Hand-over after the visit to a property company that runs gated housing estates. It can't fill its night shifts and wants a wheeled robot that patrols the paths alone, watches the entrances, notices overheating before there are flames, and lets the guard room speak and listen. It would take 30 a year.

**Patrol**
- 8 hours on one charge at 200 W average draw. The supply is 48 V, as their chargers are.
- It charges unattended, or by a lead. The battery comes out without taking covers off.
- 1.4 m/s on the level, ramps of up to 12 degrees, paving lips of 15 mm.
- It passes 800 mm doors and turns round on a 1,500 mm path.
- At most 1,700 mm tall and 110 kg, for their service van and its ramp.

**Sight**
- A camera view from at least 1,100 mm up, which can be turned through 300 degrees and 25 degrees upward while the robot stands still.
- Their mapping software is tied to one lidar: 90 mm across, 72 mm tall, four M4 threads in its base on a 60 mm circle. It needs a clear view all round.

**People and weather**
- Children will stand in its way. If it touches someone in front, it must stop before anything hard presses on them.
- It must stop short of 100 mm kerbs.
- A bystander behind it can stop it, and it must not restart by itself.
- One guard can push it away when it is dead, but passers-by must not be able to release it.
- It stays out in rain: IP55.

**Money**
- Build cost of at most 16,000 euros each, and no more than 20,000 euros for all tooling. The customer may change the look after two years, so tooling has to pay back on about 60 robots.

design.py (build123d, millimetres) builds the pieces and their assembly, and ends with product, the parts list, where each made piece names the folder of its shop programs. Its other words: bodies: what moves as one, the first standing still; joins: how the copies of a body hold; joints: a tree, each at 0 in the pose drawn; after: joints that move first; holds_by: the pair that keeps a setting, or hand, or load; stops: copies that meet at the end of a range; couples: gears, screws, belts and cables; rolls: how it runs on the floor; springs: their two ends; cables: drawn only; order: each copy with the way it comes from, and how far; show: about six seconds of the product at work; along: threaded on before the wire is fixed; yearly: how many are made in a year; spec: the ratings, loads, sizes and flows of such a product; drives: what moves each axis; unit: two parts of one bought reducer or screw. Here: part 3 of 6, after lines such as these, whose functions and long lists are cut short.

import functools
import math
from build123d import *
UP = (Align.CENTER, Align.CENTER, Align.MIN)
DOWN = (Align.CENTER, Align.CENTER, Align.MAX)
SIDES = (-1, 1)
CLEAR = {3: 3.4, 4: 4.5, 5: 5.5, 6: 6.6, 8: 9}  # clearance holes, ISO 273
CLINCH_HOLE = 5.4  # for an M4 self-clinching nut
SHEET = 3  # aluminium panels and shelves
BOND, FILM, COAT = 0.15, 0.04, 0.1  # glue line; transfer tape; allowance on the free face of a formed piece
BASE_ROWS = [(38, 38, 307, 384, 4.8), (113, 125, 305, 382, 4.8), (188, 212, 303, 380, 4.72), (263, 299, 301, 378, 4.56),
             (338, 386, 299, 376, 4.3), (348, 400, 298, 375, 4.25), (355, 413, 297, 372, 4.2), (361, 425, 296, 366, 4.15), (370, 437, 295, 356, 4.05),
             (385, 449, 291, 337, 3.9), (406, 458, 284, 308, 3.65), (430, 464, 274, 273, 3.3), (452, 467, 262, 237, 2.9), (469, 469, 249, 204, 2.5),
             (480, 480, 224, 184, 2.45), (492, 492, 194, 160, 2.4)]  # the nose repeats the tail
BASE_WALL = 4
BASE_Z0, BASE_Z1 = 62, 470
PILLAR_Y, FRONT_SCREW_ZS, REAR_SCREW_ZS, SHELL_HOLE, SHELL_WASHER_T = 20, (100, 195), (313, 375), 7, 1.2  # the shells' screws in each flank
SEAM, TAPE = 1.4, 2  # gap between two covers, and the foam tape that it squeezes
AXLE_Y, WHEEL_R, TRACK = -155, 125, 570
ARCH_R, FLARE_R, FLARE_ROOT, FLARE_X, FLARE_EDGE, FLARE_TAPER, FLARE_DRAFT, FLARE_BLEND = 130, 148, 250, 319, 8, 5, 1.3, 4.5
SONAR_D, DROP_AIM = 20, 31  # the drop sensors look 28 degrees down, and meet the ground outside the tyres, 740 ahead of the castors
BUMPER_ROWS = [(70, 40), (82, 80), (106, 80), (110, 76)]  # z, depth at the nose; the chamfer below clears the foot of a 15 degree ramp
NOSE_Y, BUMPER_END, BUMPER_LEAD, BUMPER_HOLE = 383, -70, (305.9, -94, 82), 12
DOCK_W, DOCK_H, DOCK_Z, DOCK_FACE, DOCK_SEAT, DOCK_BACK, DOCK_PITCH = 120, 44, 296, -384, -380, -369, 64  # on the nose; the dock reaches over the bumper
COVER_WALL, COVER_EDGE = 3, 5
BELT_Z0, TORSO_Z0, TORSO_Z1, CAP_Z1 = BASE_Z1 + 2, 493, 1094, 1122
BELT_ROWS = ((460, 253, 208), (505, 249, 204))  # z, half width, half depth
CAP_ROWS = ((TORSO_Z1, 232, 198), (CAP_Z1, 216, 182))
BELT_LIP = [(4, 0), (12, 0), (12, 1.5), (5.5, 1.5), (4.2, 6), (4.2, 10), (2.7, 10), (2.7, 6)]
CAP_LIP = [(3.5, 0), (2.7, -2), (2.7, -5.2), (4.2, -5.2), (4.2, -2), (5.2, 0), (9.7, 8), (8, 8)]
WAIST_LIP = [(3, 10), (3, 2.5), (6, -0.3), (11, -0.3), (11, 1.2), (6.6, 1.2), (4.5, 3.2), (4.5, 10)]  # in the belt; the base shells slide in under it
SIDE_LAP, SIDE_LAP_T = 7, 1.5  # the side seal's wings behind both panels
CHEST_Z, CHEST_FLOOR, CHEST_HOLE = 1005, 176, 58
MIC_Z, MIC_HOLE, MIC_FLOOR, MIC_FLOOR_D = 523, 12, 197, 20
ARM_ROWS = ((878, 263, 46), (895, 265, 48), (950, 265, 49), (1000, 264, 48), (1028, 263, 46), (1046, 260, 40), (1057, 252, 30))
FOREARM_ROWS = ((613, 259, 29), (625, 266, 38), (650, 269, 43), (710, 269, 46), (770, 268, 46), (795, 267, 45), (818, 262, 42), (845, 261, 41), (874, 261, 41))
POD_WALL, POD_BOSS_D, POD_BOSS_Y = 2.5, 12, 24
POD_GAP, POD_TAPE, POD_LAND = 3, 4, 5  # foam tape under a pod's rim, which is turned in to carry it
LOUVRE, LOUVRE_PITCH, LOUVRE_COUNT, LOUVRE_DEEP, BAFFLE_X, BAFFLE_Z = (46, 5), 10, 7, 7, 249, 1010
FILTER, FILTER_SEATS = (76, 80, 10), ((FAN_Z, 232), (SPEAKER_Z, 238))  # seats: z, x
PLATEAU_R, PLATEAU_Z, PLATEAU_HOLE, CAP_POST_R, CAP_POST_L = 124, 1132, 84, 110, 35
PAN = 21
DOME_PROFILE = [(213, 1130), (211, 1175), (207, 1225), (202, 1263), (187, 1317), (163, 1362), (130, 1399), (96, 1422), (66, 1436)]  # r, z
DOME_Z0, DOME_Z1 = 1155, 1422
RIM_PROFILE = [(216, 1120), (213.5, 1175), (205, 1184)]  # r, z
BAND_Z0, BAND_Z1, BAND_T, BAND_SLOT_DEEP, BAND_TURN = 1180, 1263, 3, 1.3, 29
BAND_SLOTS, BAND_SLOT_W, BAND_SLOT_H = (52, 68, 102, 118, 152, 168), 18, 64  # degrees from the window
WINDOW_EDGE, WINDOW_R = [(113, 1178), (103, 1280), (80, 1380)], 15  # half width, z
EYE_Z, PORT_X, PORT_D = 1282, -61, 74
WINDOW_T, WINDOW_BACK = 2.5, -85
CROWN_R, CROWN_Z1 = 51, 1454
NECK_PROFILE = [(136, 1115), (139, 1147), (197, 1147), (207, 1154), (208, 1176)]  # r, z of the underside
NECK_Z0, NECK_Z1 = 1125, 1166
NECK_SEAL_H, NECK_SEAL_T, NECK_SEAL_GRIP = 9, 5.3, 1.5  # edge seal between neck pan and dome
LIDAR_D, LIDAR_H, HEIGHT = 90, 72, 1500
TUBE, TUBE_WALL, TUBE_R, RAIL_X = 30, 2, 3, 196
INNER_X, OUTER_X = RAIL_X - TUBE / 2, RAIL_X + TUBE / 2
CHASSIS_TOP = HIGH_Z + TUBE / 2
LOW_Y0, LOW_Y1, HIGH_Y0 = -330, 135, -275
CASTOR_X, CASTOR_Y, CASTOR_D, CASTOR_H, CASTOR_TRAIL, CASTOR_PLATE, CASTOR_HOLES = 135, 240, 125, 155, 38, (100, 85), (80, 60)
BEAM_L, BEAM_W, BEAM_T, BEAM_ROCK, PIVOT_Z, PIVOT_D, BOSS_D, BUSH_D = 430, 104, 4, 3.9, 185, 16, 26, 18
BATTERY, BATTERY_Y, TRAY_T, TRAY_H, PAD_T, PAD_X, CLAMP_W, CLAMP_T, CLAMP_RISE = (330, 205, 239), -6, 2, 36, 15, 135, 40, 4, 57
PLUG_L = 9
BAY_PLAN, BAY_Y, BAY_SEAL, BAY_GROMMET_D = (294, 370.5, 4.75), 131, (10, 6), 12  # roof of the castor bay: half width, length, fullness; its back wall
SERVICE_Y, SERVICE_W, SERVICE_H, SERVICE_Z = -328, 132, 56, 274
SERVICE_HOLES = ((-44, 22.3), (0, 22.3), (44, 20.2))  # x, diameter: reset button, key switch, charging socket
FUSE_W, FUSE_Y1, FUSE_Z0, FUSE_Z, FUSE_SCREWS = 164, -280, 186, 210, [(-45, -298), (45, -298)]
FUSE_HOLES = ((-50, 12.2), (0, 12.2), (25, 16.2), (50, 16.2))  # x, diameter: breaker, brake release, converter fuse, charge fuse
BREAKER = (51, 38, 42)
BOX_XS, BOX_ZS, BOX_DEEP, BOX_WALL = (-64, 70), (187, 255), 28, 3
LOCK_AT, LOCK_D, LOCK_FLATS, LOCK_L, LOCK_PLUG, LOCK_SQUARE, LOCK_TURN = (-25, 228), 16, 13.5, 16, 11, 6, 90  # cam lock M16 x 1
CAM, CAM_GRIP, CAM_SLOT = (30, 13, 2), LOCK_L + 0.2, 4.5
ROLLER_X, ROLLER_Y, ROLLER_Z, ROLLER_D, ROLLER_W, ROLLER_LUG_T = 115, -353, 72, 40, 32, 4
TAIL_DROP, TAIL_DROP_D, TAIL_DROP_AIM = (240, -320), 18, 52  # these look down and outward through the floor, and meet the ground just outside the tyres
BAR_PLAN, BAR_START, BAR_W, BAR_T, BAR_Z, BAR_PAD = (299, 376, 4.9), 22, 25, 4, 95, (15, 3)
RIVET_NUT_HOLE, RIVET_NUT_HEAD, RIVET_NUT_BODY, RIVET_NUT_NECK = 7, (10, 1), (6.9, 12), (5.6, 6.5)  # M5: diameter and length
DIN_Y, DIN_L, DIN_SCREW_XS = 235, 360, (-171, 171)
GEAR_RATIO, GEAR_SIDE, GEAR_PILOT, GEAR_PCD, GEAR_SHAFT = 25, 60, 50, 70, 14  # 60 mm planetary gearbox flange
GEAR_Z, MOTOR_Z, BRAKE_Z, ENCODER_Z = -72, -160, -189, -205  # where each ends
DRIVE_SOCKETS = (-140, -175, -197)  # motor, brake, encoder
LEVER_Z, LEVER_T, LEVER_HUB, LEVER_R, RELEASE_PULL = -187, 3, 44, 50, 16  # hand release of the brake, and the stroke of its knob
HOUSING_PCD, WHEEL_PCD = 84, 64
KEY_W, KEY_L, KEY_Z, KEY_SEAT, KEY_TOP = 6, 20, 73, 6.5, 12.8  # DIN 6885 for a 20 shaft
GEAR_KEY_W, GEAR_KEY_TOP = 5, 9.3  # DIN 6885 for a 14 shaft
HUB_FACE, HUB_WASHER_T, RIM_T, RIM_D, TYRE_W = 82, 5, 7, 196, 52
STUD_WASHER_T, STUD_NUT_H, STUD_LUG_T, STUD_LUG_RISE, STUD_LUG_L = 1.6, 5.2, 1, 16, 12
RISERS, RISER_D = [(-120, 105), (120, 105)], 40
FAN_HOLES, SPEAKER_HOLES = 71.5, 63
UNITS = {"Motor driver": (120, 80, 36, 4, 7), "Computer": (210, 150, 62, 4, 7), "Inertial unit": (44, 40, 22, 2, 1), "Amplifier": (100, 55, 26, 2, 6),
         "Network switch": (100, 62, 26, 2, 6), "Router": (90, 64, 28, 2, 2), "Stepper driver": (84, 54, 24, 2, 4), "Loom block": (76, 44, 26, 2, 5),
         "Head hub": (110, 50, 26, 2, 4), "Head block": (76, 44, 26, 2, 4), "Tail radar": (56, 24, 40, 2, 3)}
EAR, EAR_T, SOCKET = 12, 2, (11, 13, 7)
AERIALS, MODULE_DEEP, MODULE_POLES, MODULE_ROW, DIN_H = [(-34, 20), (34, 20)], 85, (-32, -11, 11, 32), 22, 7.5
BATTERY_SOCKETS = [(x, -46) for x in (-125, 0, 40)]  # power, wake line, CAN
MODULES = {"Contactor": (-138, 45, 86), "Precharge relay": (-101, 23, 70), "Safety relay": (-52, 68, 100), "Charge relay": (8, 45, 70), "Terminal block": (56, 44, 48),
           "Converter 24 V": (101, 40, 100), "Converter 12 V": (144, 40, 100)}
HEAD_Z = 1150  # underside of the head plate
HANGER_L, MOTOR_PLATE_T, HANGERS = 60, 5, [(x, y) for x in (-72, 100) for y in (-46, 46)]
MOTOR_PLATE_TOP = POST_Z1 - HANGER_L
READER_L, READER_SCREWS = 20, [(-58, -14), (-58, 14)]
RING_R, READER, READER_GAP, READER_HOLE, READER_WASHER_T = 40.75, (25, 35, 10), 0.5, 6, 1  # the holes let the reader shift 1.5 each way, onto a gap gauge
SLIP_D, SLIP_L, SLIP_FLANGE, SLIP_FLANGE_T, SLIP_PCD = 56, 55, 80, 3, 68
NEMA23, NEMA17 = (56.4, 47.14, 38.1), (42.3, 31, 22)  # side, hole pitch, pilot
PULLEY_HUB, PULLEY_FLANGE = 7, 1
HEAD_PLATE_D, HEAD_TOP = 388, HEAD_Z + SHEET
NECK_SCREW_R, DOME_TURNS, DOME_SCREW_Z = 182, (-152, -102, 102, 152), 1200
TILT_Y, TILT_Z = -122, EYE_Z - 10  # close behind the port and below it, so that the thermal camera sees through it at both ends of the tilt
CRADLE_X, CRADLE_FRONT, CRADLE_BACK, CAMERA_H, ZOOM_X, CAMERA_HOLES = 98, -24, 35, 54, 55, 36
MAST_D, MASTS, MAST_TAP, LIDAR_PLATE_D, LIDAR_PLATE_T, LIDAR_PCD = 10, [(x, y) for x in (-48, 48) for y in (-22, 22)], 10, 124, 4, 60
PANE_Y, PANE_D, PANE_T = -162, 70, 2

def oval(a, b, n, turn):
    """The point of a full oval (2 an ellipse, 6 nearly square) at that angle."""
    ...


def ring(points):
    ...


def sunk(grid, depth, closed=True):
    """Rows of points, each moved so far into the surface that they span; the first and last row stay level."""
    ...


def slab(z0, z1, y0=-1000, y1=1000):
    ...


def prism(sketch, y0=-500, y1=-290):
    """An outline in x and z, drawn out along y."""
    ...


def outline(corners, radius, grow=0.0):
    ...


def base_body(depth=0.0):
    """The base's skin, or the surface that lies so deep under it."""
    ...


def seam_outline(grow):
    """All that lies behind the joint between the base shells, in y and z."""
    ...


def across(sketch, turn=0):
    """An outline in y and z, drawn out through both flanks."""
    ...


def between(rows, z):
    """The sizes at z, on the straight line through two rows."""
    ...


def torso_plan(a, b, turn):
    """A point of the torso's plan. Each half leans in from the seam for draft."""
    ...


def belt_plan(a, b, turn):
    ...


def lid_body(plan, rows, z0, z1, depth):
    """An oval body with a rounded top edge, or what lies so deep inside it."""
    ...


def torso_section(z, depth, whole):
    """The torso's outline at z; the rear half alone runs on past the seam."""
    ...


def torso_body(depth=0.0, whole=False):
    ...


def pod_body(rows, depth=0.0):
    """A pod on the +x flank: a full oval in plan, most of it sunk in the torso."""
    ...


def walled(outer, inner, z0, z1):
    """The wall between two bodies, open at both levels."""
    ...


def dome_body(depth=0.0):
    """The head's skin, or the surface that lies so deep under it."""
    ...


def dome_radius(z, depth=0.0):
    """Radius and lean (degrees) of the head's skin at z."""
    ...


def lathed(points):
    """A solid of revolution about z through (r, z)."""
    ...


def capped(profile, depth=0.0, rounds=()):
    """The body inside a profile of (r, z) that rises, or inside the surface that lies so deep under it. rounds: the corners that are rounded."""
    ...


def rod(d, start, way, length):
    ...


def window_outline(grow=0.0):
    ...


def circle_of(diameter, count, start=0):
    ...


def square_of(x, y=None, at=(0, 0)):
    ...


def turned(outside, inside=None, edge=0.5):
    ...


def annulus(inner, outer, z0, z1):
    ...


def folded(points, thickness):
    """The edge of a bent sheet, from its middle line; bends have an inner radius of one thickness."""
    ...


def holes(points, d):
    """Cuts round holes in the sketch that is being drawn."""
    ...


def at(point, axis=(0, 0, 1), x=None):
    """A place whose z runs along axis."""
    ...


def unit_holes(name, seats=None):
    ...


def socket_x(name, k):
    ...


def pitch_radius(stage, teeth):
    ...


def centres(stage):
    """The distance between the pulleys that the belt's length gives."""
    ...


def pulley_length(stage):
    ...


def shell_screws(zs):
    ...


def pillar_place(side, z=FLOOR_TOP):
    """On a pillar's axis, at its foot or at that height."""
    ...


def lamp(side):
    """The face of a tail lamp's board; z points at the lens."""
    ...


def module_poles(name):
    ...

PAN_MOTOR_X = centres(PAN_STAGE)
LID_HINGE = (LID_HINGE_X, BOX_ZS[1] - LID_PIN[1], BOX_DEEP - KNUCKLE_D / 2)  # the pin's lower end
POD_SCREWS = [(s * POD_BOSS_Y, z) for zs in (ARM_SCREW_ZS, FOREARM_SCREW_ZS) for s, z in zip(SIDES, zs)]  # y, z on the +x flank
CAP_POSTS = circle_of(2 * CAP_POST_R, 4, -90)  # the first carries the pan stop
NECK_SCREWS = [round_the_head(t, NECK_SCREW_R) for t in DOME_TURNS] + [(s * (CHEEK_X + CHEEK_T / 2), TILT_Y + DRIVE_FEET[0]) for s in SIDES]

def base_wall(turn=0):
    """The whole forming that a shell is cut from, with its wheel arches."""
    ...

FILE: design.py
def pod(rows, screws, filter_seat, baffle):
    """Its louvres fall outward. Behind them, air for a fan must climb over a baffle, while water runs down to the drain"""
    seat, (vent_z, filter_x), face, inside = OUTER_X + SHEET, filter_seat, max(x for _, x, _ in rows), pod_body(rows, POD_WALL / 2)
    outward = (Align.MIN, Align.CENTER, Align.CENTER)
    with BuildPart() as walls:
        with Locations((face - LOUVRE_DEEP, 0, vent_z)):
            Box(LOUVRE_DEEP, LOUVRE[0] + 10, LOUVRE_PITCH * (LOUVRE_COUNT + 1), align=outward)
        rib_x = filter_x + FILTER[2]
        with Locations(*((rib_x, s * (LOUVRE[0] / 2 + 3), vent_z) for s in SIDES)):  # ribs press the filter mat onto the panels
            Box((BAFFLE_X if baffle else face) - rib_x, 2, FILTER[1] - 10, align=outward)
        if baffle:
            with Locations((BAFFLE_X, 0, BAFFLE_Z)):
                Box(2, 120, 200, align=(Align.MIN, Align.CENTER, Align.MAX))
    with BuildPart() as cover:
        add(pod_body(rows))
        add(pod_body(rows, POD_WALL).cut(torso_body(-POD_GAP - POD_WALL, True)), mode=Mode.SUBTRACT)
        add(pod_body(rows, POD_LAND), mode=Mode.SUBTRACT)
        add(torso_body(-POD_GAP, True), mode=Mode.SUBTRACT)
        add([wall & inside for wall in walls.solids()])
        for y, z in screws:
            add(rod(POD_BOSS_D, (seat, y, z), (1, 0, 0), 80) & inside)
            add([rod(8.5, (seat + 3, y, z), (1, 0, 0), 80), rod(CLEAR[4], (seat, y, z), (1, 0, 0), 3)], mode=Mode.SUBTRACT)
        with BuildSketch(Plane.YZ.offset(face + 1)):
            with Locations((0, vent_z - LOUVRE_DEEP / 2 - 1)), GridLocations(0, LOUVRE_PITCH, 1, LOUVRE_COUNT):
                SlotOverall(*LOUVRE)
        extrude(amount=(LOUVRE_DEEP + 2) * math.sqrt(2), dir=Vector(-1, 0, 1).normalized(), mode=Mode.SUBTRACT)
        with BuildSketch(Plane.XY.offset(rows[0][0])):  # drain
            with Locations((BAFFLE_X + 4.5, 0)):
                SlotOverall(24, 4, rotation=90)
        extrude(amount=POD_WALL + 1, mode=Mode.SUBTRACT)
    return cover.part


def make_arm_pod():
    return pod(ARM_ROWS, POD_SCREWS[:2], FILTER_SEATS[0], baffle=True)


def make_forearm_pod():
    return pod(FOREARM_ROWS, POD_SCREWS[2:], FILTER_SEATS[1], baffle=False)


def cap_body(depth=0.0, z0=TORSO_Z1):
    plateau = [(PLATEAU_R + 4, CAP_Z1 - 10), (PLATEAU_R, PLATEAU_Z), (20, PLATEAU_Z)]
    with BuildPart() as body:
        add([lid_body(torso_plan, CAP_ROWS, z0, CAP_Z1, depth), capped(plateau, depth, [1])])
        fillet(body.edges().filter_by(GeomType.CIRCLE).filter_by_position(Axis.Z, CAP_Z1 - depth - 0.01, CAP_Z1 - depth + 0.01).sort_by(SortBy.LENGTH)[-1], 2 + depth)
    return body.part


def make_torso_cap():
    """Its plateau stands inside the neck, so that rain runs off."""
    with BuildPart() as cap:
        add(cap_body())
        add(cap_body(COVER_WALL, TORSO_Z1 - 5), mode=Mode.SUBTRACT)
        with BuildSketch(Plane.XY.offset(PLATEAU_Z)):
            Circle(PLATEAU_HOLE / 2)
            with Locations(*CAP_POSTS):
                Circle(CLEAR[4] / 2)
        extrude(amount=-COVER_WALL, mode=Mode.SUBTRACT)
    return cap.part


# ================================================================ head covers
def neck_body(depth=0.0):
    return capped(NECK_PROFILE, depth, [2, 3])


def make_neck_pan():
    with BuildPart() as pan:
        add(neck_body() & slab(NECK_Z0, NECK_Z1))
        add(neck_body(COVER_WALL), mode=Mode.SUBTRACT)
        with Locations(*((x, y, HEAD_Z) for x, y in NECK_SCREWS)):
            Hole(CLEAR[4] / 2, 5)
    return pan.part


def head_body(depth=0.0):
    return dome_body(depth).fuse(capped(RIM_PROFILE, depth, [1]))


def dome_screw(turn, depth=0.0):
    """On the head's skin, or so deep under it, with z along the normal."""
    r, lean = dome_radius(DOME_SCREW_Z)
    return Rot(0, 0, turn) * Location((0, -r, DOME_SCREW_Z), (90 - lean, 0, 0)) * Pos(0, 0, -depth)


def make_dome():
    with BuildPart() as dome:
        add(head_body() & slab(DOME_Z0, DOME_Z1))
        add(head_body(COVER_WALL), mode=Mode.SUBTRACT)
        add(prism(window_outline(), y1=-50), mode=Mode.SUBTRACT)
        add([dome_screw(t, -1) * rod(CLEAR[4], (0, 0, 0), (0, 0, -1), 6) for t in DOME_TURNS], mode=Mode.SUBTRACT)
    return dome.part


def make_window():
    """Tinted polycarbonate, bonded behind the dome's opening."""
    (wide, low), _, (_, high) = WINDOW_EDGE
    with BuildPart() as pane:
        add(dome_body(COVER_WALL + BOND) & Solid.make_box(2 * wide + 14, 150, high - low + 14, Plane((-wide - 7, WINDOW_BACK - 150, low - 7))))
        add(dome_body(COVER_WALL + BOND + WINDOW_T), mode=Mode.SUBTRACT)
        add(rod(PORT_D, (PORT_X, -140, EYE_Z), (0, -1, 0), 80), mode=Mode.SUBTRACT)
    return pane.part


def make_thermal_port():
    """Polycarbonate blocks heat rays: this bezel carries a germanium pane through the window."""
    with BuildPart() as port:
        add(dome_body(1.5) & rod(PORT_D - 2 * BOND, (PORT_X, PANE_Y + 2, EYE_Z), (0, -1, 0), 70))
        add(rod(PANE_D + 0.3, (PORT_X, PANE_Y, EYE_Z), (0, -1, 0), 70), mode=Mode.SUBTRACT)
        add(rod(PANE_D - 5, (PORT_X, PANE_Y + 2, EYE_Z), (0, -1, 0), 2), mode=Mode.SUBTRACT)
    return port.part


@functools.cache
def make_right_band():
    """Drawn turned by BAND_TURN, the way it lies in the printer."""
    corners = [(x * BAND_SLOT_W / 2, (BAND_Z0 + BAND_Z1 + z * BAND_SLOT_H) / 2) for x, z in ((-1, -1), (1, -1), (1, 1), (-1, 1))]
    turn = Rot(0, 0, BAND_TURN)
    with BuildPart() as band:
        add(turn * (dome_body(-FILM - BAND_T) & Solid.make_box(250, 500, BAND_Z1 - BAND_Z0, Plane((SEAM / 2, -250, BAND_Z0)))))
        add(turn * dome_body(-FILM), mode=Mode.SUBTRACT)
        add(turn * prism(window_outline(), y1=-50), mode=Mode.SUBTRACT)
        slot = prism(outline(corners, BAND_SLOT_W / 3), -230, -190).cut(dome_body(BAND_SLOT_DEEP - FILM - BAND_T))
        add([slot.rotate(Axis.Z, BAND_TURN + t) for t in BAND_SLOTS], mode=Mode.SUBTRACT)
        add([dome_screw(BAND_TURN + t, -4) * rod(9, (0, 0, 0), (0, 0, -1), 6) for t in DOME_TURNS if t > 0], mode=Mode.SUBTRACT)
    return band.part


def make_left_band():
    with BuildPart() as band:
        add(mirror(make_right_band(), Plane.YZ, mode=Mode.PRIVATE))
    return band.part


def make_dome_bracket():
    with BuildPart() as bracket:
        with BuildSketch(Plane.YZ):
            Polygon((-NECK_SCREW_R + 10, HEAD_TOP), (-NECK_SCREW_R + 10, HEAD_TOP + 16), (-192, DOME_SCREW_Z + 10), (-215, DOME_SCREW_Z + 10),
                    (-215, DOME_SCREW_Z - 10), (-192, HEAD_TOP + 6), (-192, HEAD_TOP), align=None)
        extrude(amount=8, both=True)
        add(dome_body(COVER_WALL + 0.03), mode=Mode.INTERSECT)
        add(rod(5, (0, -NECK_SCREW_R, HEAD_TOP), (0, 0, 1), 10), mode=Mode.SUBTRACT)
        add(dome_screw(0) * rod(5, (0, 0, 0), (0, 0, -1), 13), mode=Mode.SUBTRACT)
    return bracket.part


def make_crown():
    """Bonded into the dome's top; an O-ring seals it round the lidar."""
    rim, bore = DOME_PROFILE[-2][0], LIDAR_D / 2 + 0.5
    with BuildPart() as crown:
        with BuildSketch(Plane.XZ):
            Polygon((rim, DOME_Z1 + BOND), (rim, DOME_Z1 + 1), (CROWN_R + 20, CROWN_Z1 - 12), (CROWN_R, CROWN_Z1), (bore, CROWN_Z1), (bore, CROWN_Z1 - 3),
                    (bore + 1.9, CROWN_Z1 - 3), (bore + 1.9, CROWN_Z1 - 7), (bore, CROWN_Z1 - 7), (bore, CROWN_Z1 - 8.5), (bore + 1, CROWN_Z1 - 9.5), (bore + 5, CROWN_Z1 - 9.5),
                    (bore + 7, CROWN_Z1 - 4.5), (CROWN_R + 18, CROWN_Z1 - 14.5), (rim - 9, DOME_Z1 + 2), (rim - 9, DOME_Z1 - 4), (rim - 6.5, DOME_Z1 - 4), (rim - 6.5, DOME_Z1 + BOND), align=None)
        revolve(axis=Axis.Z)
    return crown.part


# ================================================================ standard parts
HEX_KEY = {2.9: 2, 3: 2.5, 4: 3, 5: 4, 6: 5, 8: 6}


def make_screw(kind, d, length):
    with BuildPart() as screw:
        shank = [(0, -length), (0.39 * d, -length), (d / 2, 0.12 * d - length)]
        if kind == "ISO4762":
            r, top = {3: 5.5, 4: 7, 5: 8.5, 6: 10, 8: 13}[d] / 2, d
            head = [(d / 2, 0), (r, 0), (r, 0.9 * d), (0.9 * r, d)]
        elif kind == "TAPPING":
            shank = [(0, -length), (0.1 * d, -length), (d / 2, 0.8 * d - length)]
            top, head = 0.83 * d, [(d / 2, 0), (0.95 * d, 0), (0.95 * d, 0.48 * d), (0.62 * d, 0.83 * d)]
        elif kind == "ISO10642":
            top, head = 0, [(d / 2, -0.62 * d), (1.12 * d, 0)]
        else:
            top, head = 0.55 * d, [(d / 2, 0), (0.95 * d, 0), (0.95 * d, 0.08 * d), (0.86 * d, 0.22 * d), (0.4 * d, 0.55 * d)]
        add(lathed(shank + head + [(0, top)]))
        with BuildSketch(Plane.XY.offset(top)):
            RegularPolygon(HEX_KEY[d] / 2 * (1 if kind == "ISO4762" else 0.8), 6, major_radius=False)
        extrude(amount=-0.4 * d, mode=Mode.SUBTRACT)
    return screw.part


def hexagon(flats, height, bore):
    with BuildPart() as bar:
        with BuildSketch():
            RegularPolygon(flats / 2, 6, major_radius=False, rotation=30)
            holes([(0, 0)], bore)
        extrude(amount=height)
    return bar.part


def make_lock_nut(d):
    flats, body, height = {4: (7, 3.2, 5), 5: (8, 4.7, 6.2), 6: (10, 5.2, 7), 8: (13, 6.8, 9.2)}[d]
    with BuildPart() as nut:
        add(hexagon(flats, body, d))
        add(annulus(d, 0.9 * flats, body, height))
    return nut.part


def make_plain_ring(bore, outside, z0, z1):
    with BuildPart() as part:
        with Locations((0, 0, z0)):
            Cylinder(outside / 2, z1 - z0, align=UP)
        if bore:
            Hole(bore / 2, 200)
    return part.part


def make_set_screw(d, length):
    with BuildPart() as screw:
        Cylinder(d / 2, length, align=DOWN)
        with BuildSketch():
            RegularPolygon(d / 4, 6, major_radius=False)
        extrude(amount=-d / 2, mode=Mode.SUBTRACT)
    return screw.part


def make_standoff(d, length, flats):
    return hexagon(flats, length, d)


def make_clinch_nut():
    with BuildPart() as nut:
        add(lathed([(2, -0.9), (CLINCH_HOLE / 2, -0.9), (CLINCH_HOLE / 2, 0), (3.95, 0), (3.95, 2), (2, 2)]))
    return nut.part


def make_rivet_nut():
    """As it is before its neck is folded."""
    (head, high), (body, length), (neck, deep) = RIVET_NUT_HEAD, RIVET_NUT_BODY, RIVET_NUT_NECK
    with BuildPart() as nut:
        Cylinder(head / 2, high, align=UP)
        Cylinder(body / 2, length, align=DOWN)
        chamfer(nut.faces().sort_by(Axis.Z)[0].edges(), 0.4)
        with Locations((0, 0, -length)), PolarLocations(body / 2, 24):  # straight knurl
            Box(0.3, 0.06 * body, length - 0.6, align=UP, mode=Mode.SUBTRACT)
        Hole(2.5)
        with Locations((0, 0, -deep)):
            Cylinder(neck / 2, length, align=UP, mode=Mode.SUBTRACT)
    return nut.part


def make_slot_nut():
    with BuildPart() as nut:
        with BuildSketch(Plane.YZ):
            half = [(4.35, -6.4), (6.75, -4), (6.75, 0), (3.9, 0), (3.9, 1.2)]
            Polygon(*half, *((-y, z) for y, z in half[::-1]), align=None)
        extrude(amount=11, both=True)
        Hole(2.5)
    return nut.part


def make_circlip(inner, outer, thick):
    with BuildPart() as clip:
        with BuildSketch():
            Circle(outer / 2)
            holes([(0, 0)], inner)
            Rectangle(inner / 8, outer, align=(Align.CENTER, Align.MAX), mode=Mode.SUBTRACT)
        extrude(amount=thick)
    return clip.part


def make_key():
    with BuildPart() as key:
        with BuildSketch(Plane.YZ):
            SlotOverall(KEY_L, KEY_W, rotation=90)
        extrude(amount=KEY_W)
    return key.part


def make_buffer(d, height, thread):
    """A rubber cylinder between two steel plates, with a tapped hole at each end."""
    with BuildPart() as buffer:
        Cylinder(d / 2, height, align=UP)
        with Locations((0, 0, 0), (0, 0, height)):
            Cylinder(thread / 2, 0.8 * height, mode=Mode.SUBTRACT)
    return buffer.part


def make_lathed(points):
    with BuildPart() as part:
        add(lathed(points))
    return part.part


BUSH = [(8, -11), (BUSH_D / 2, -11), (BUSH_D / 2, 0), (12, 0), (12, 1), (8, 1)]
LOOM_BUSH = [(5, -12), (12.7, -12), (12.7, 0), (16, 0), (16, 2), (5, 2)]
LIP_SEAL = [(15, 0), (23.5, 0), (23.5, 7), (21.5, 7), (21.5, 2), (17.5, 2), (17.5, 6), (15, 5), (16, 2)]
V_RING = [(39, 3.5), (43, 3.5), (46.5, -0.2), (48, 0.6), (44.5, 4.5), (45, 9), (39, 9)]  # stretched over the spindle


def make_grommet(hole, bore, lip, barb):
    """It is pushed in from above until its barb springs out under the sheet."""
    r = hole / 2
    return make_lathed([(bore / 2, -lip), (r, -lip), (r + barb, 0), (r, 0), (r, SHEET), (r + lip, SHEET), (r + lip, SHEET + lip), (bore / 2, SHEET + lip)])


LANES = [(0, 0)] + circle_of(20, 6)


def make_riser_grommet():
    """Split, so that leads go in with their plugs on. It grips each lead, and a way that is not used keeps its skin."""
    with BuildPart() as grommet:
        add(make_grommet(RISER_D, 0, 4, 1.5))
        with Locations(*LANES):
            Hole(2.5)
    return grommet.part


def make_base_seal(side):
    """Stuck along the front shell's edge, from a wheel arch up to the belt."""
    with BuildPart() as tape:
        add(base_wall())
        add(across(seam_outline(SEAM / 2) - seam_outline(SEAM / 2 - TAPE)), mode=Mode.INTERSECT)
        split(bisect_by=Plane.YZ, keep=Keep.TOP if side > 0 else Keep.BOTTOM)
    return tape.part


def make_bar_pad():
    """Drawn in the front shell's frame; through it the shell bears on the bumper bar."""
    low = BAR_Z + (BAR_T - BAR_PAD[0]) / 2
    with BuildPart() as strip:
        add(walled(base_body(BASE_WALL), base_body(BASE_WALL + BAR_PAD[1]), low, low + BAR_PAD[0]) & slab(0, TORSO_Z0, y1=-LOW_Y1 - 10))
    return strip.part


def make_bay_seal():
    """Drawn in the front shell's frame; the edge of the power panel presses into it."""
    top = CHASSIS_TOP + SHEET
    with BuildPart() as tape:
        add(walled(base_body(BASE_WALL), base_body(BASE_WALL + BAY_SEAL[1]), top - BAY_SEAL[0], top) & slab(0, TORSO_Z0, y1=-BAY_Y))
    return tape.part


def hoop(rings):
    """The solid whose section has a corner on each of these rings."""
    return Solid(Shell([face for pair in zip(rings, rings[1:] + rings[:1]) for face in Shell.make_loft(pair, True).faces()])).fix()


def torso_ring(profile, z):
    """A section of (depth under the skin, height over z), run round the torso."""
    return hoop([torso_section(z + rise, depth, True) for depth, rise in profile])


def belt_section(z, depth):
    return ring(sunk([[Vector(*belt_plan(*between(BELT_ROWS, level), math.tau * k / 48), level) for k in range(48)] for level in (z, z + 1)], depth)[0])


def make_waist_seal():
    with BuildPart() as seal:
        add(hoop([belt_section(BASE_Z1 + rise, depth) for depth, rise in WAIST_LIP]))
    return seal.part


def make_ring_seal(profile, z):
    """A panel laps its lip and bends it back as it is screwed home, whatever its trimmed height."""
    with BuildPart() as seal:
        add(torso_ring(profile, z))
    return seal.part


def make_side_seal():
    """A T-section: its stem fills the seam, and its wings lie behind both panels from one lip seal to the other."""
    tall, stem, back = TORSO_Z1 - TORSO_Z0, COVER_WALL - 0.4, COVER_WALL + SIDE_LAP_T
    low, high = max(rise for _, rise in BELT_LIP), tall + min(rise for _, rise in CAP_LIP)
    with BuildPart() as seal:
        add(torso_ring([(0, SEAM), (stem, SEAM), (stem, tall - SEAM), (0, tall - SEAM)], TORSO_Z0) & Solid.make_box(FLARE_X, TAPE, HEIGHT, Plane((0, -SEAM / 2, 0))))
        add(torso_ring([(stem - 0.2, low), (back, low), (back, high), (stem - 0.2, high)], TORSO_Z0) & Solid.make_box(FLARE_X, 2 * SIDE_LAP, HEIGHT, Plane((0, -SIDE_LAP, 0))))
    return seal.part


def make_pod_seal(rows):
    with BuildPart() as tape:
        add(pod_body(rows) & torso_body(-POD_GAP, True))
        add(torso_body(POD_TAPE - POD_GAP, True), mode=Mode.SUBTRACT)
        add(pod_body(rows, POD_LAND), mode=Mode.SUBTRACT)
    return tape.part


def make_neck_seal():
    """It straddles the neck pan's rim; the dome slides down its slope and squeezes it."""
    low, top = NECK_Z1 - NECK_SEAL_H, NECK_Z1 + NECK_SEAL_GRIP
    (foot,), (hook,), (rim,) = (between([(z, r) for r, z in NECK_PROFILE[-2:]], z) for z in (low, low + 3, NECK_Z1))
    inner = hook - COVER_WALL - NECK_SEAL_GRIP
    return make_lathed([(foot, low), (foot + NECK_SEAL_T, low), (foot + NECK_SEAL_T, low + 5), (rim + NECK_SEAL_GRIP, top), (inner, top), (inner, low + 3),
                        (hook - COVER_WALL, low + 3), (rim - COVER_WALL, NECK_Z1), (rim, NECK_Z1)])


def make_bumper():
    """A foam safety bumper round the nose, which thins out along the flanks; drawn in the front shell's frame."""
    rings = [ring([Vector(*oval(FLARE_X - 1, NOSE_Y + depth, BASE_ROWS[0][4], math.tau * (k / 64 + 0.25)), z) for k in range(64)]) for z, depth in BUMPER_ROWS]
    with BuildPart() as edge:
        add(Solid.make_loft(rings, ruled=True) & slab(0, TORSO_Z0, y1=BUMPER_END))
        add(base_body(), mode=Mode.SUBTRACT)
    return edge.part


def make_lock_barrel():
    with BuildPart() as barrel:
        Cylinder(LOCK_D / 2, LOCK_L, align=DOWN)
        Box(LOCK_D, LOCK_FLATS, 2 * LOCK_L, mode=Mode.INTERSECT)
        Cylinder(9.5, 2, align=UP)
        chamfer(barrel.edges().group_by(Axis.Z)[-1], 0.8)
        Hole(LOCK_PLUG / 2 + 0.05)
    return barrel.part


def make_lock_plug():
    """Its square end turns the cam."""
    end = -CAM_GRIP - CAM[2] + 0.2
    with BuildPart() as core:
        add(rod(LOCK_PLUG, (0, 0, -CAM_GRIP), (0, 0, 1), CAM_GRIP + 2))
        Box(LOCK_SQUARE, LOCK_SQUARE, -end, align=DOWN)
        Box(6.8, 2.3, 20, mode=Mode.SUBTRACT)  # keyway
        add(rod(4, (0, 0, end), (0, 0, 1), 6.5), mode=Mode.SUBTRACT)
    return core.part


def make_lock_cam():
    reach, wide, thick = CAM
    with BuildPart() as cam:
        with BuildSketch(Plane.XY.offset(-CAM_GRIP)):
            with Locations(((reach - wide / 2) / 2, 0)):
                RectangleRounded(reach + wide / 2, wide, 3)
            Rectangle(LOCK_SQUARE + 0.1, LOCK_SQUARE + 0.1, mode=Mode.SUBTRACT)
        extrude(amount=-thick)
    return cam.part


def make_ring_terminal():
    """Angled: its barrel points away from the stud's head."""
    with BuildPart() as lug:
        with BuildSketch():
            with Locations((0, STUD_LUG_RISE / 2)):
                SlotCenterToCenter(STUD_LUG_RISE, 11, rotation=90)
            holes([(0, 0)], 6.4)
        extrude(amount=-STUD_LUG_T)
        with Locations((0, STUD_LUG_RISE)):
            Cylinder(3.5, STUD_LUG_L, align=DOWN)
    return lug.part


def make_tube_plug():
    """Keeps the castors' spray out of the rails; its ribs bend over in the tube."""
    inside = TUBE - 2 * TUBE_WALL
    with BuildPart() as plug:
        with BuildSketch():
            RectangleRounded(TUBE, TUBE, TUBE_R)
        extrude(amount=3)
        with BuildSketch():
            RectangleRounded(inside - 4, inside - 4, 1)
        extrude(amount=-PLUG_L)
        for k in range(3):
            with BuildSketch(Plane.XY.offset(3 * k - PLUG_L)):
                RectangleRounded(inside, inside, TUBE_R - TUBE_WALL)
            extrude(amount=1)
    return plug.part


def make_filter_mat():
    with BuildPart() as mat:
        Box(*FILTER, align=UP)
    return mat.part


def make_o_ring():
    with BuildPart() as seal:
        Torus(LIDAR_D / 2 + 1.5, 1.5)
    return seal.part

def make_castor_plate():
    with BuildPart() as plate:
        with BuildSketch():
            RectangleRounded(*CASTOR_PLATE, 7.5)
            holes(square_of(*CASTOR_HOLES), CLEAR[8])
        extrude(amount=-3)
        add(lathed([(0, -3), (23, -3), (29.5, -8), (6, -8), (6, -17.2), (9, -17.2), (6, -20), (0, -20)]))  # upper race and king pin
    return plate.part


CASTOR_AXLE = (-CASTOR_TRAIL, 0, CASTOR_D / 2 - CASTOR_H)


def make_castor_fork():
    with BuildPart() as fork:
        with BuildSketch(Plane.YZ):
            add(folded([(-23.5, -110), (-23.5, -15.5), (23.5, -15.5), (23.5, -110)], 3))
        extrude(amount=60, both=True)
        with BuildSketch(Plane.XZ) as side:
            Polygon((32, -14), (-32, -14), (-54, -98), (-30, -110), (32, -25), align=None)
            fillet(side.vertices().sort_by(Axis.Y)[:2], 10)
        extrude(amount=30, both=True, mode=Mode.INTERSECT)
        add(lathed([(6.1, -14), (32, -14), (29.5, -8.05), (6.1, -8.05)]))  # lower race
        Cylinder(6.1, 40, mode=Mode.SUBTRACT)
        with Locations(at(CASTOR_AXLE, (0, 1, 0))):
            Cylinder(5, 50)
            for z in (-31, 25):
                add(Pos(0, 0, z) * hexagon(16, 6, 1))
    return fork.part


def make_castor_wheel():
    r = CASTOR_D / 2
    half = [(5.1, 21.8), (11, 21.8), (11, 8), (42, 8), (42, 16), (48, 18.5), (r - 6, 18.5), (r - 1.7, 16.7), (r, 12.5)]
    with BuildPart() as wheel:
        add(at(CASTOR_AXLE, (0, 1, 0)) * lathed(half + [(x, -z) for x, z in half[::-1]]))
    return wheel.part


def square_can(side, z0, z1, corner):
    with BuildPart() as can:
        with BuildSketch(Plane.XY.offset(z0)) as section:
            Rectangle(side, side)
            chamfer(section.vertices(), corner)
        extrude(amount=z1 - z0)
    return can.part


def plug(point, way):
    """A keyed socket that stands on point."""
    return at(point, way) * Solid.make_box(*SOCKET, Plane((-SOCKET[0] / 2, -SOCKET[1] / 2, 0)))


def make_gearbox():
    with BuildPart() as case:
        add([square_can(GEAR_SIDE, -12, 0, 3), square_can(GEAR_SIDE, GEAR_Z, GEAR_Z + 14, 3), annulus(40, GEAR_SIDE - 1, GEAR_Z, 0)])
        add(annulus(GEAR_SHAFT, GEAR_PILOT - 0.03, 0, 3))
        add([rod(46, (0, 0, GEAR_Z + 8), (0, 0, 1), 48), rod(GEAR_SHAFT + 0.05, (0, 0, GEAR_Z), (0, 0, 1), 80)], mode=Mode.SUBTRACT)
        add([rod(5, (x, y, 0), (0, 0, -1), 12) for x, y in circle_of(GEAR_PCD, 4, 45)], mode=Mode.SUBTRACT)
    return case.part


def make_gearbox_output():
    """The planet carrier with its keyed shaft."""
    r = GEAR_SHAFT / 2 - 0.01
    with BuildPart() as output:
        add(lathed([(0, GEAR_Z + 30), (r + 0.5, GEAR_Z + 30), (r + 0.5, GEAR_Z + 9), (22, GEAR_Z + 9), (22, -16.1), (r, -16.1), (r, 24.5), (r - 0.5, 25), (0, 25)]))
        with BuildSketch(Plane.YZ.offset(4)):
            with Locations((0, 14.5)):
                SlotOverall(18, GEAR_KEY_W - 0.02, rotation=90)
        extrude(amount=5)
    return output.part


def make_drive_motor():
    with BuildPart() as stator:
        add(square_can(GEAR_SIDE, MOTOR_Z, GEAR_Z, 7))
        add(plug((0, GEAR_SIDE / 2, DRIVE_SOCKETS[0]), (0, 1, 0)))
        add([rod(31, (0, 0, MOTOR_Z + 12), (0, 0, 1), 64), rod(8.05, (0, 0, MOTOR_Z), (0, 0, 1), 20), rod(GEAR_SHAFT + 0.05, (0, 0, GEAR_Z), (0, 0, -1), 20)], mode=Mode.SUBTRACT)
    return stator.part


def make_drive_rotor():
    """With the sun wheel's shaft, the brake's disc and the encoder's disc."""
    with BuildPart() as rotor:
        add(turned([(ENCODER_Z + 3, 8), (ENCODER_Z + 7, 30), (ENCODER_Z + 9, 8), (MOTOR_Z - 5.2, 40), (MOTOR_Z - 0.2, 8), (MOTOR_Z + 12.1, 30), (GEAR_Z - 12.1, GEAR_SHAFT), GEAR_Z + 29.5], edge=0.3))
    return rotor.part


def make_drive_brake():
    with BuildPart() as brake:
        add(lathed([(4.5, BRAKE_Z), (28, BRAKE_Z), (28, MOTOR_Z), (21, MOTOR_Z), (21, MOTOR_Z - 5.4), (4.5, MOTOR_Z - 5.4)]))
        add(plug((0, 27, DRIVE_SOCKETS[1]), (0, 1, 0)))
        add(annulus(LEVER_HUB, GEAR_SIDE, LEVER_Z - 0.1, LEVER_Z + LEVER_T + 0.1), mode=Mode.SUBTRACT)
    return brake.part


def make_brake_lever():
    """Turned either way, its cam lifts the brake's armature; the brake's springs turn it back."""
    with BuildPart() as lever:
        with BuildSketch(Plane.XY.offset(LEVER_Z)):
            Circle(LEVER_HUB / 2 + 6)
            with Locations((0, LEVER_R / 2)):
                SlotCenterToCenter(LEVER_R, 10, rotation=90)
            holes([(0, 0)], LEVER_HUB + 0.1)
            holes([(0, LEVER_R)], 3)
        extrude(amount=LEVER_T)
    return lever.part


def make_drive_encoder():
    with BuildPart() as encoder:
        add(lathed([(0, ENCODER_Z), (22, ENCODER_Z), (22, BRAKE_Z), (17, BRAKE_Z), (17, ENCODER_Z + 2), (0, ENCODER_Z + 2)]))
        add(plug((0, 21, DRIVE_SOCKETS[2]), (0, 1, 0)))
    return encoder.part


TYRE_Z = TRACK / 2 - OUTER_X


def make_rim():
    """A closed disc, which leaves a finger no way in."""
    r, z0, z1, face = RIM_D / 2, TYRE_Z - TYRE_W / 2 + 2, TYRE_Z + TYRE_W / 2 - 2, HUB_FACE + RIM_T
    with BuildPart() as rim:
        add(lathed([(20, HUB_FACE), (46, HUB_FACE), (r - 5, face), (r - 5, z0), (r, z0), (r, z1), (r - 6, z1), (r - 10, face + 5.5), (46, face), (20, face)]))
        with Locations(*circle_of(WHEEL_PCD, 4, 45)):
            Hole(CLEAR[8] / 2, 120)
    return rim.part


def make_tyre():
    half = [(RIM_D / 2, TYRE_W / 2 - 2), (110, TYRE_W / 2), (119, TYRE_W / 2 - 1), (WHEEL_R - 1.5, 20), (WHEEL_R, 14), (WHEEL_R, 10), (WHEEL_R - 3, 9.5), (WHEEL_R - 3, 6.5), (WHEEL_R, 6)]
    with BuildPart() as tyre:
        add(lathed([(r, TYRE_Z + z) for r, z in half] + [(r, TYRE_Z - z) for r, z in half[::-1]]))
    return tyre.part


def make_battery():
    with BuildPart() as pack:
        Box(*BATTERY, align=UP)
        fillet(pack.edges(), 5)
        add([plug((x, y, BATTERY[2]), (0, 0, 1)) for x, y in BATTERY_SOCKETS])
    return pack.part


def make_unit(name):
    length, width, height, _, sockets = UNITS[name]
    with BuildPart() as unit:
        with BuildSketch():
            RectangleRounded(length + 2 * EAR, width, 3)
            holes(unit_holes(name, [(0, 0)]), CLEAR[4])
        extrude(amount=EAR_T)
        with BuildSketch():
            RectangleRounded(length, width, 3)
        extrude(amount=height)
        if name in ("Computer", "Motor driver"):  # cooling fins
            with Locations(*((0, s * y, height) for s in SIDES for y in range(14, width // 2 - 4, 8))):
                Box(length, 4, 16, mode=Mode.SUBTRACT)
        add([plug((socket_x(name, k), 0, height), (0, 0, 1)) for k in range(sockets)])
        if name == "Router":
            add([rod(6, (x, y, height), (0, 0, -1), 9) for x, y in AERIALS], mode=Mode.SUBTRACT)
    return unit.part


AERIAL = [(0, -7), (3, -7), (3, 0), (5.5, 0), (5.5, 28), (3.5, 118), (0, 120)]


def make_din_rail():
    half = [(13.5, 0), (13.5, DIN_H - 1), (17.5, DIN_H - 1), (17.5, DIN_H), (12.5, DIN_H), (12.5, 1)]
    with BuildPart() as rail:
        with BuildSketch(Plane.YZ):
            Polygon(*half, *((-y, z) for y, z in half[::-1]), align=None)
        extrude(amount=DIN_L / 2, both=True)
        with Locations(*((x, 0) for x in DIN_SCREW_XS)):
            Hole(CLEAR[4] / 2)
    return rail.part


def make_module(name):
    _, width, height = MODULES[name]
    with BuildPart() as module:
        with Locations((0, 0, 3)):
            Box(width, MODULE_DEEP, DIN_H + height - 3, align=UP)
        with Locations((0, 0, DIN_H)):  # its spring clip grips the rail's lips
            Box(width, 35, 1, align=DOWN, mode=Mode.SUBTRACT)
            Box(width, 33.6, DIN_H, align=DOWN, mode=Mode.SUBTRACT)
        add([plug((x, y, DIN_H + height), (0, 0, 1)) for x, y in module_poles(name)])
    return module.part


# Sockets of the breaker: point, way. From the battery; to the contactor, the converter fuse and the charge fuse.
BREAKER_PLUGS = [((-BREAKER[0] / 2, y, z), (-1, 0, 0)) for y, z in ((-7, -34), (7, -18))] + [((x, -BREAKER[1] / 2, -18), (0, -1, 0)) for x in (10, -10)]
FUSE_TABS = (-18, -34)


def make_breaker():
    """It stands behind the panel, with its toggle in a threaded neck."""
    with BuildPart() as breaker:
        with Locations((0, 0, -SHEET)):
            Box(*BREAKER, align=DOWN)
        add(lathed([(0, -SHEET), (6, -SHEET), (6, 8), (2, 8), (3, 21), (0, 22)]))
        add([plug(point, way) for point, way in BREAKER_PLUGS])
    return breaker.part


def make_drop_sensor():
    with BuildPart() as sensor:
        add(lathed(SONAR))
        with Locations(Rot(DROP_AIM, 0, 0)):
            Cylinder(8, 9, align=UP)
    return sensor.part


def make_tail_drop_sensor():
    with BuildPart() as sensor:
        add(lathed(TAIL_SENSOR))
        with Locations(Location((0, 0, 1), (0, TAIL_DROP_AIM, 0))):
            Cylinder(5, 8, align=UP)
    return sensor.part


def make_fan():
    with BuildPart() as fan:
        with BuildSketch():
            RectangleRounded(80, 80, 4)
            holes([(0, 0)], 76)
            holes(square_of(FAN_HOLES), CLEAR[4])
        extrude(amount=-25)
        Cylinder(17.5, 23, align=DOWN)
        with PolarLocations(0, 2, 45, 180):
            Box(78, 3, 3, align=DOWN)
        with Locations((0, 0, -13)), PolarLocations(26, 7):
            Box(20, 17, 1.2, rotation=(40, 0, 0))
    return fan.part


def make_speaker():
    with BuildPart() as speaker:
        with BuildSketch():
            RectangleRounded(78, 78, 8)
            holes(square_of(SPEAKER_HOLES), CLEAR[4])
        extrude(amount=-2)
        add(lathed([(0, -2), (35, -2), (22, -20), (25, -20), (25, -34), (0, -34)]))
        add(lathed([(0, 0), (32, 0), (10, -13), (0, -9)]), mode=Mode.SUBTRACT)
    return speaker.part


def make_stepper(size, length):
    """NEMA 23 has through holes in a relieved flange; NEMA 17 is tapped M3."""
    side, pitch, pilot = size
    with BuildPart() as motor:
        add(square_can(side, -length, 0, 3))
        Cylinder(pilot / 2, 1.6, align=UP)
        add(plug((0, side / 2, 10 - length), (0, 1, 0)))
        add(rod(8.05 if size == NEMA23 else 5.05, (0, 0, 2), (0, 0, -1), 12), mode=Mode.SUBTRACT)
        add(rod(side * 0.6, (0, 0, -8), (0, 0, -1), side * 0.6), mode=Mode.SUBTRACT)
        for x, y in square_of(pitch):
            if size == NEMA23:
                add([rod(5.1, (x, y, 0), (0, 0, -1), 5), Solid.make_box(12, 12, length, Plane((x * 1.04 - 6, y * 1.04 - 6, -5 - length)))], mode=Mode.SUBTRACT)
            else:
                add(rod(3, (x, y, 0), (0, 0, -1), 6), mode=Mode.SUBTRACT)
    return motor.part


def make_stepper_rotor(size, d):
    with BuildPart() as rotor:
        Cylinder(d / 2, 24, align=UP)
        add([rod(d, (0, 0, 0), (0, 0, -1), 9), rod(size[0] * 0.6 - 0.4, (0, 0, -8.1), (0, 0, -1), size[0] * 0.6 - 0.2)])
        with Locations((d / 2 - 0.5, 0, 4)):
            Box(2, d, 20, align=(Align.MIN, Align.CENTER, Align.MIN), mode=Mode.SUBTRACT)
    return rotor.part


def belt_path(stage):
    """Pitch radii, distance, lean of the straight runs and their length; the large pulley is at the origin."""
    small, large = (pitch_radius(stage, n) for n in stage[1:3])
    lean = math.asin((large - small) / centres(stage))
    return small, large, centres(stage), lean, centres(stage) * math.cos(lean)


def on_belt(stage, s, out):
    small, large, c, lean, run = belt_path(stage)
    bend = small * (math.pi - 2 * lean)
    if s < run:
        return (large + out) * math.sin(lean) + s * math.cos(lean), (large + out) * math.cos(lean) - s * math.sin(lean)
    if s < run + bend:
        turn = math.pi / 2 - lean - (s - run) / small
        return c + (small + out) * math.cos(turn), (small + out) * math.sin(turn)
    if s < 2 * run + bend:
        x, y = on_belt(stage, 2 * run + bend - s, out)
        return x, -y
    turn = lean - math.pi / 2 - (s - 2 * run - bend) / large
    return (large + out) * math.cos(turn), (large + out) * math.sin(turn)


def make_timing_belt(stage):
    pitch, _, _, teeth, width, depth, land, back = stage
    small, large, c, lean, run = belt_path(stage)
    tooth = [(0.22, land), (0.38, land + 0.9 * depth), (0.62, land + 0.9 * depth), (0.78, land)]
    (x0, y0), (x1, y1) = on_belt(stage, 0, back), on_belt(stage, run, back)
    with BuildPart() as belt:
        with BuildSketch():
            with BuildLine():
                Line((x0, y0), (x1, y1))
                ThreePointArc((x1, y1), (c + small + back, 0), (x1, -y1))
                Line((x1, -y1), (x0, -y0))
                ThreePointArc((x0, -y0), (-large - back, 0), (x0, y0))
            make_face()
            Polygon(*[on_belt(stage, (k + u) * pitch, -h) for k in range(teeth) for u, h in tooth][::-1], align=None, mode=Mode.SUBTRACT)
        extrude(amount=width / 2, both=True)
    return belt.part


def make_pulley(stage, is_large, bore, hub, screw, turn=0):
    """Flanged, with its hub at z = 0 and a set screw along x; turn: the direction from the large pulley to the small one."""
    pitch, depth, land = stage[0], stage[5], stage[6]
    small, large, _, lean, run = belt_path(stage)
    teeth, r = (stage[2], large) if is_large else (stage[1], small)
    first = math.radians(turn) + math.pi / 2 - lean + (pitch / 2 / large if is_large else (run - pitch / 2) / small)
    groove = [(-0.33, land), (-0.2, land + depth), (0.2, land + depth), (0.33, land)]
    rim = [((r - h) * math.cos(t), (r - h) * math.sin(t)) for k in range(teeth) for u, h in groove for t in [first + (k + u) * math.tau / teeth]]
    length = pulley_length(stage)
    with BuildPart() as pulley:
        Cylinder(hub / 2, PULLEY_HUB, align=UP)
        with Locations((0, 0, PULLEY_HUB), (0, 0, length - PULLEY_FLANGE)):
            Cylinder(r + 1.8, PULLEY_FLANGE, align=UP)
        with BuildSketch(Plane.XY.offset(PULLEY_HUB + PULLEY_FLANGE)):
            Polygon(*rim, align=None)
        extrude(amount=stage[4] + 1)
        Hole(bore / 2, 30)
        add(rod(screw, (0, 0, PULLEY_HUB / 2), (1, 0, 0), hub), mode=Mode.SUBTRACT)
    return pulley.part


def make_encoder_ring():
    with BuildPart() as scale_ring:
        add(lathed([(20, 0), (RING_R, 0), (RING_R, 10), (28, 10), (28, 18), (20, 18)]))
        add(rod(4, (0, 0, 14), (1, 0, 0), 30), mode=Mode.SUBTRACT)
    return scale_ring.part


def make_encoder_reader():
    with BuildPart() as reader:
        with BuildSketch():
            with Locations((-RING_R - READER_GAP - READER[0] / 2, 0)):
                RectangleRounded(*READER[:2], 1.5)
            holes(READER_SCREWS, CLEAR[3])
        extrude(amount=READER[2])
    return reader.part


def make_slip_ring():
    with BuildPart() as stator:
        add(lathed(SLIP_BODY))
        with Locations(*circle_of(SLIP_PCD, 3)):
            Hole(CLEAR[4] / 2)
    return stator.part


def make_camera(width, front, back, lens_d, lens_y):
    """Looks along -y; two M3 holes in its base."""
    with BuildPart() as camera:
        with Locations((0, (front + back) / 2, 0)):
            Box(width, back - front, CAMERA_H)
        chamfer(camera.edges().filter_by(Axis.Y), 3)
        add([rod(lens_d, (0, front, 0), (0, -1, 0), front - lens_y), plug((0, back, 0), (0, 1, 0))])
        add(rod(lens_d - 6, (0, lens_y, 0), (0, 1, 0), 2), mode=Mode.SUBTRACT)
        add([rod(3, (0, s * CAMERA_HOLES / 2, -CAMERA_H / 2), (0, 0, 1), 6) for s in SIDES], mode=Mode.SUBTRACT)
    return camera.part


ZOOM_CAMERA, THERMAL_CAMERA = (50, -32, 42, 44, -50), (46, -24, 32, 19, -36)  # width, front, back, lens, lens face


def make_lidar():
    with BuildPart() as lidar:
        Cylinder(LIDAR_D / 2, LIDAR_H - 14, align=UP)
        Cylinder(7, 10, align=DOWN)
        add([rod(4, (x, y, 0), (0, 0, 1), 9) for x, y in circle_of(LIDAR_PCD, 4)], mode=Mode.SUBTRACT)
    return lidar.part


def make_lidar_cap():
    with BuildPart() as cap:
        with Locations((0, 0, LIDAR_H)):
            Cylinder(LIDAR_D / 2, 14, align=DOWN)
        fillet(cap.edges().sort_by(Axis.Z)[-1], 3)
    return cap.part


# Round units: (r, z), with z pointing out of the panel that they sit in.
CHEST_BEZEL = [(25, -14), (28, -14), (28, 0), (34, 0), (34, 3), (33, 4), (31, 4), (31, 2), (25, 2)]
CHEST_CAMERA = [(0, -56), (6, -56), (6, -50), (25, -50), (25, 2), (31, 2), (31, 4), (26, 8), (18, 11.5), (9, 13.5), (0, 14)]
STOP_BODY = [(0, -42), (10.4, -42), (10.4, -16), (11, -16), (11, 0), (14.5, 0), (14.5, 6), (7, 6), (7, -6), (0, -6)]
STOP_HEAD = [(0, -2), (6.95, -2), (6.95, 10), (16, 10), (16, 21), (14.5, 23.5), (8, 24.5), (0, 25)]
MAIN_SWITCH = [(0, -34), (10.5, -34), (10.5, -14), (11, -14), (11, 0), (15, 0), (15, 8), (9, 8), (8, 22), (0, 22)]
RESET_BUTTON = [(0, -34), (10.5, -34), (10.5, -14), (11, -14), (11, 0), (14, 0), (13, 3), (9, 3), (0, 2)]
FUSE_HOLDER = [(0, -40), (7.5, -40), (7.5, -12), (8, -12), (8, 0), (10, 0), (10, 3), (8, 3), (8, 14), (0, 14)]
RELEASE_BODY = [(2.55, -30), (5.5, -30), (5.5, -12), (6, -12), (6, 0), (9, 0), (9, 4), (2.55, 4)]
RELEASE_KNOB = [(0, -32 - RELEASE_PULL), (4, -32 - RELEASE_PULL), (4, -30 - RELEASE_PULL), (2.5, -30 - RELEASE_PULL), (2.5, 4), (4, 4), (4, 15), (10, 17), (10, 22), (0, 23)]
CHARGE_SOCKET = [(0, -20), (8, -20), (8, -12), (10, -12), (10, 0), (13, 0), (13, 3), (10, 3), (10, 11), (8, 11), (8, 2), (0, 2)]
SONAR = [(0, -30), (5, -30), (5, -22), (SONAR_D / 2 - 0.1, -22), (SONAR_D / 2 - 0.1, 0.3), (12, 0.3), (11, 2), (7.5, 2), (7.5, 1.5), (0, 1.5)]
TAIL_SENSOR = [(0, -38), (5, -38), (5, -30), (TAIL_DROP_D / 2, -30), (TAIL_DROP_D / 2, 0), (12, 0), (11, 2), (0, 2)]
MICROPHONE = [(0, -16), (MIC_HOLE / 2 - 0.1, -16), (MIC_HOLE / 2 - 0.1, -0.5), (4.5, -0.5), (4.5, -2), (0, -2)]
PANEL_PLUG = [(0, -6), (10, -6), (12, -3.2), (11.1, -3.2), (11.1, 0), (14, 0), (14, 2), (0, 2)]
SLIP_BODY = [(0, -SLIP_L), (SLIP_D / 2, -SLIP_L), (SLIP_D / 2, -SLIP_FLANGE_T), (SLIP_FLANGE / 2, -SLIP_FLANGE_T), (SLIP_FLANGE / 2, 0), (5.25, 0), (5.25, -5), (12.05, -5),
             (12.05, 5 - SLIP_L), (0, 5 - SLIP_L)]
SLIP_ROTOR = [(0, 5.1 - SLIP_L), (12, 5.1 - SLIP_L), (12, -5.1), (5.2, -5.1), (5.2, 14), (4.5, 15), (0, 15)]

# ================================================================ where each copy sits
X, Y, Z = Vector(1, 0, 0), Vector(0, 1, 0), Vector(0, 0, 1)
HERE, NOSE, HEAD = Location(), Rot(0, 0, 180), Rot(0, 0, PAN)
ENDS = (HERE, NOSE)  # rear first, then front; in every other pair the left comes first, or the right where NOSE turns the pair
DRIVES = [at((s * OUTER_X, AXLE_Y, WHEEL_R), X * s, Y * s) for s in SIDES]
FLANKS = [at((s * OUTER_X, 0, 0), X * s, Y * s) for s in SIDES]
CASTORS = [Pos(s * CASTOR_X, CASTOR_Y, CASTOR_H) for s in SIDES]
PIVOT = at((0, CASTOR_Y, PIVOT_Z), -Y, X)
TILT = HEAD * Pos(0, TILT_Y, TILT_Z)
PAN_MOTOR = Pos(PAN_MOTOR_X, 0, MOTOR_PLATE_TOP - MOTOR_PLATE_T)
LAMPS = [end * lamp(s) for end in ENDS for s in SIDES]
CHESTS = [end * at((0, -CHEST_FLOOR, CHEST_Z), -Y) for end in ENDS]
SERVICE = [at((x, SERVICE_Y, SERVICE_Z), -Y) for x, _ in SERVICE_HOLES]
FUSES = [at((x, SERVICE_Y, FUSE_Z), -Y, X) for x, _ in FUSE_HOLES]
ROLLERS = [at((s * ROLLER_X, ROLLER_Y, ROLLER_Z), X * s, Y * s) for s in SIDES]
SWITCH_BOX = at((0, SERVICE_Y, 0), -Y, X)
LID_AXIS, LOCK = SWITCH_BOX * at(LID_HINGE, Y), SWITCH_BOX * Location((*LOCK_AT, BOX_DEEP), (0, 0, 90))
PILLARS, SHELL_SCREWS = [pillar_place(s) for s in SIDES], shell_screws(FRONT_SCREW_ZS + REAR_SCREW_ZS)
CONTACTS = [NOSE * at((s * DOCK_PITCH / 2, DOCK_SEAT, DOCK_Z), -Y, X) for s in SIDES]
SLIP_RING = Pos(0, 0, MOTOR_PLATE_TOP - MOTOR_PLATE_T)
# On a contact's stud: the block, a washer and a nut; the lug is clamped metal to metal between that nut and a second.
STUD_GRIP = DOCK_BACK - DOCK_SEAT
STUD_LUG_Z = STUD_GRIP + STUD_WASHER_T + STUD_NUT_H
PANEL_TOP = CHASSIS_TOP + SHEET
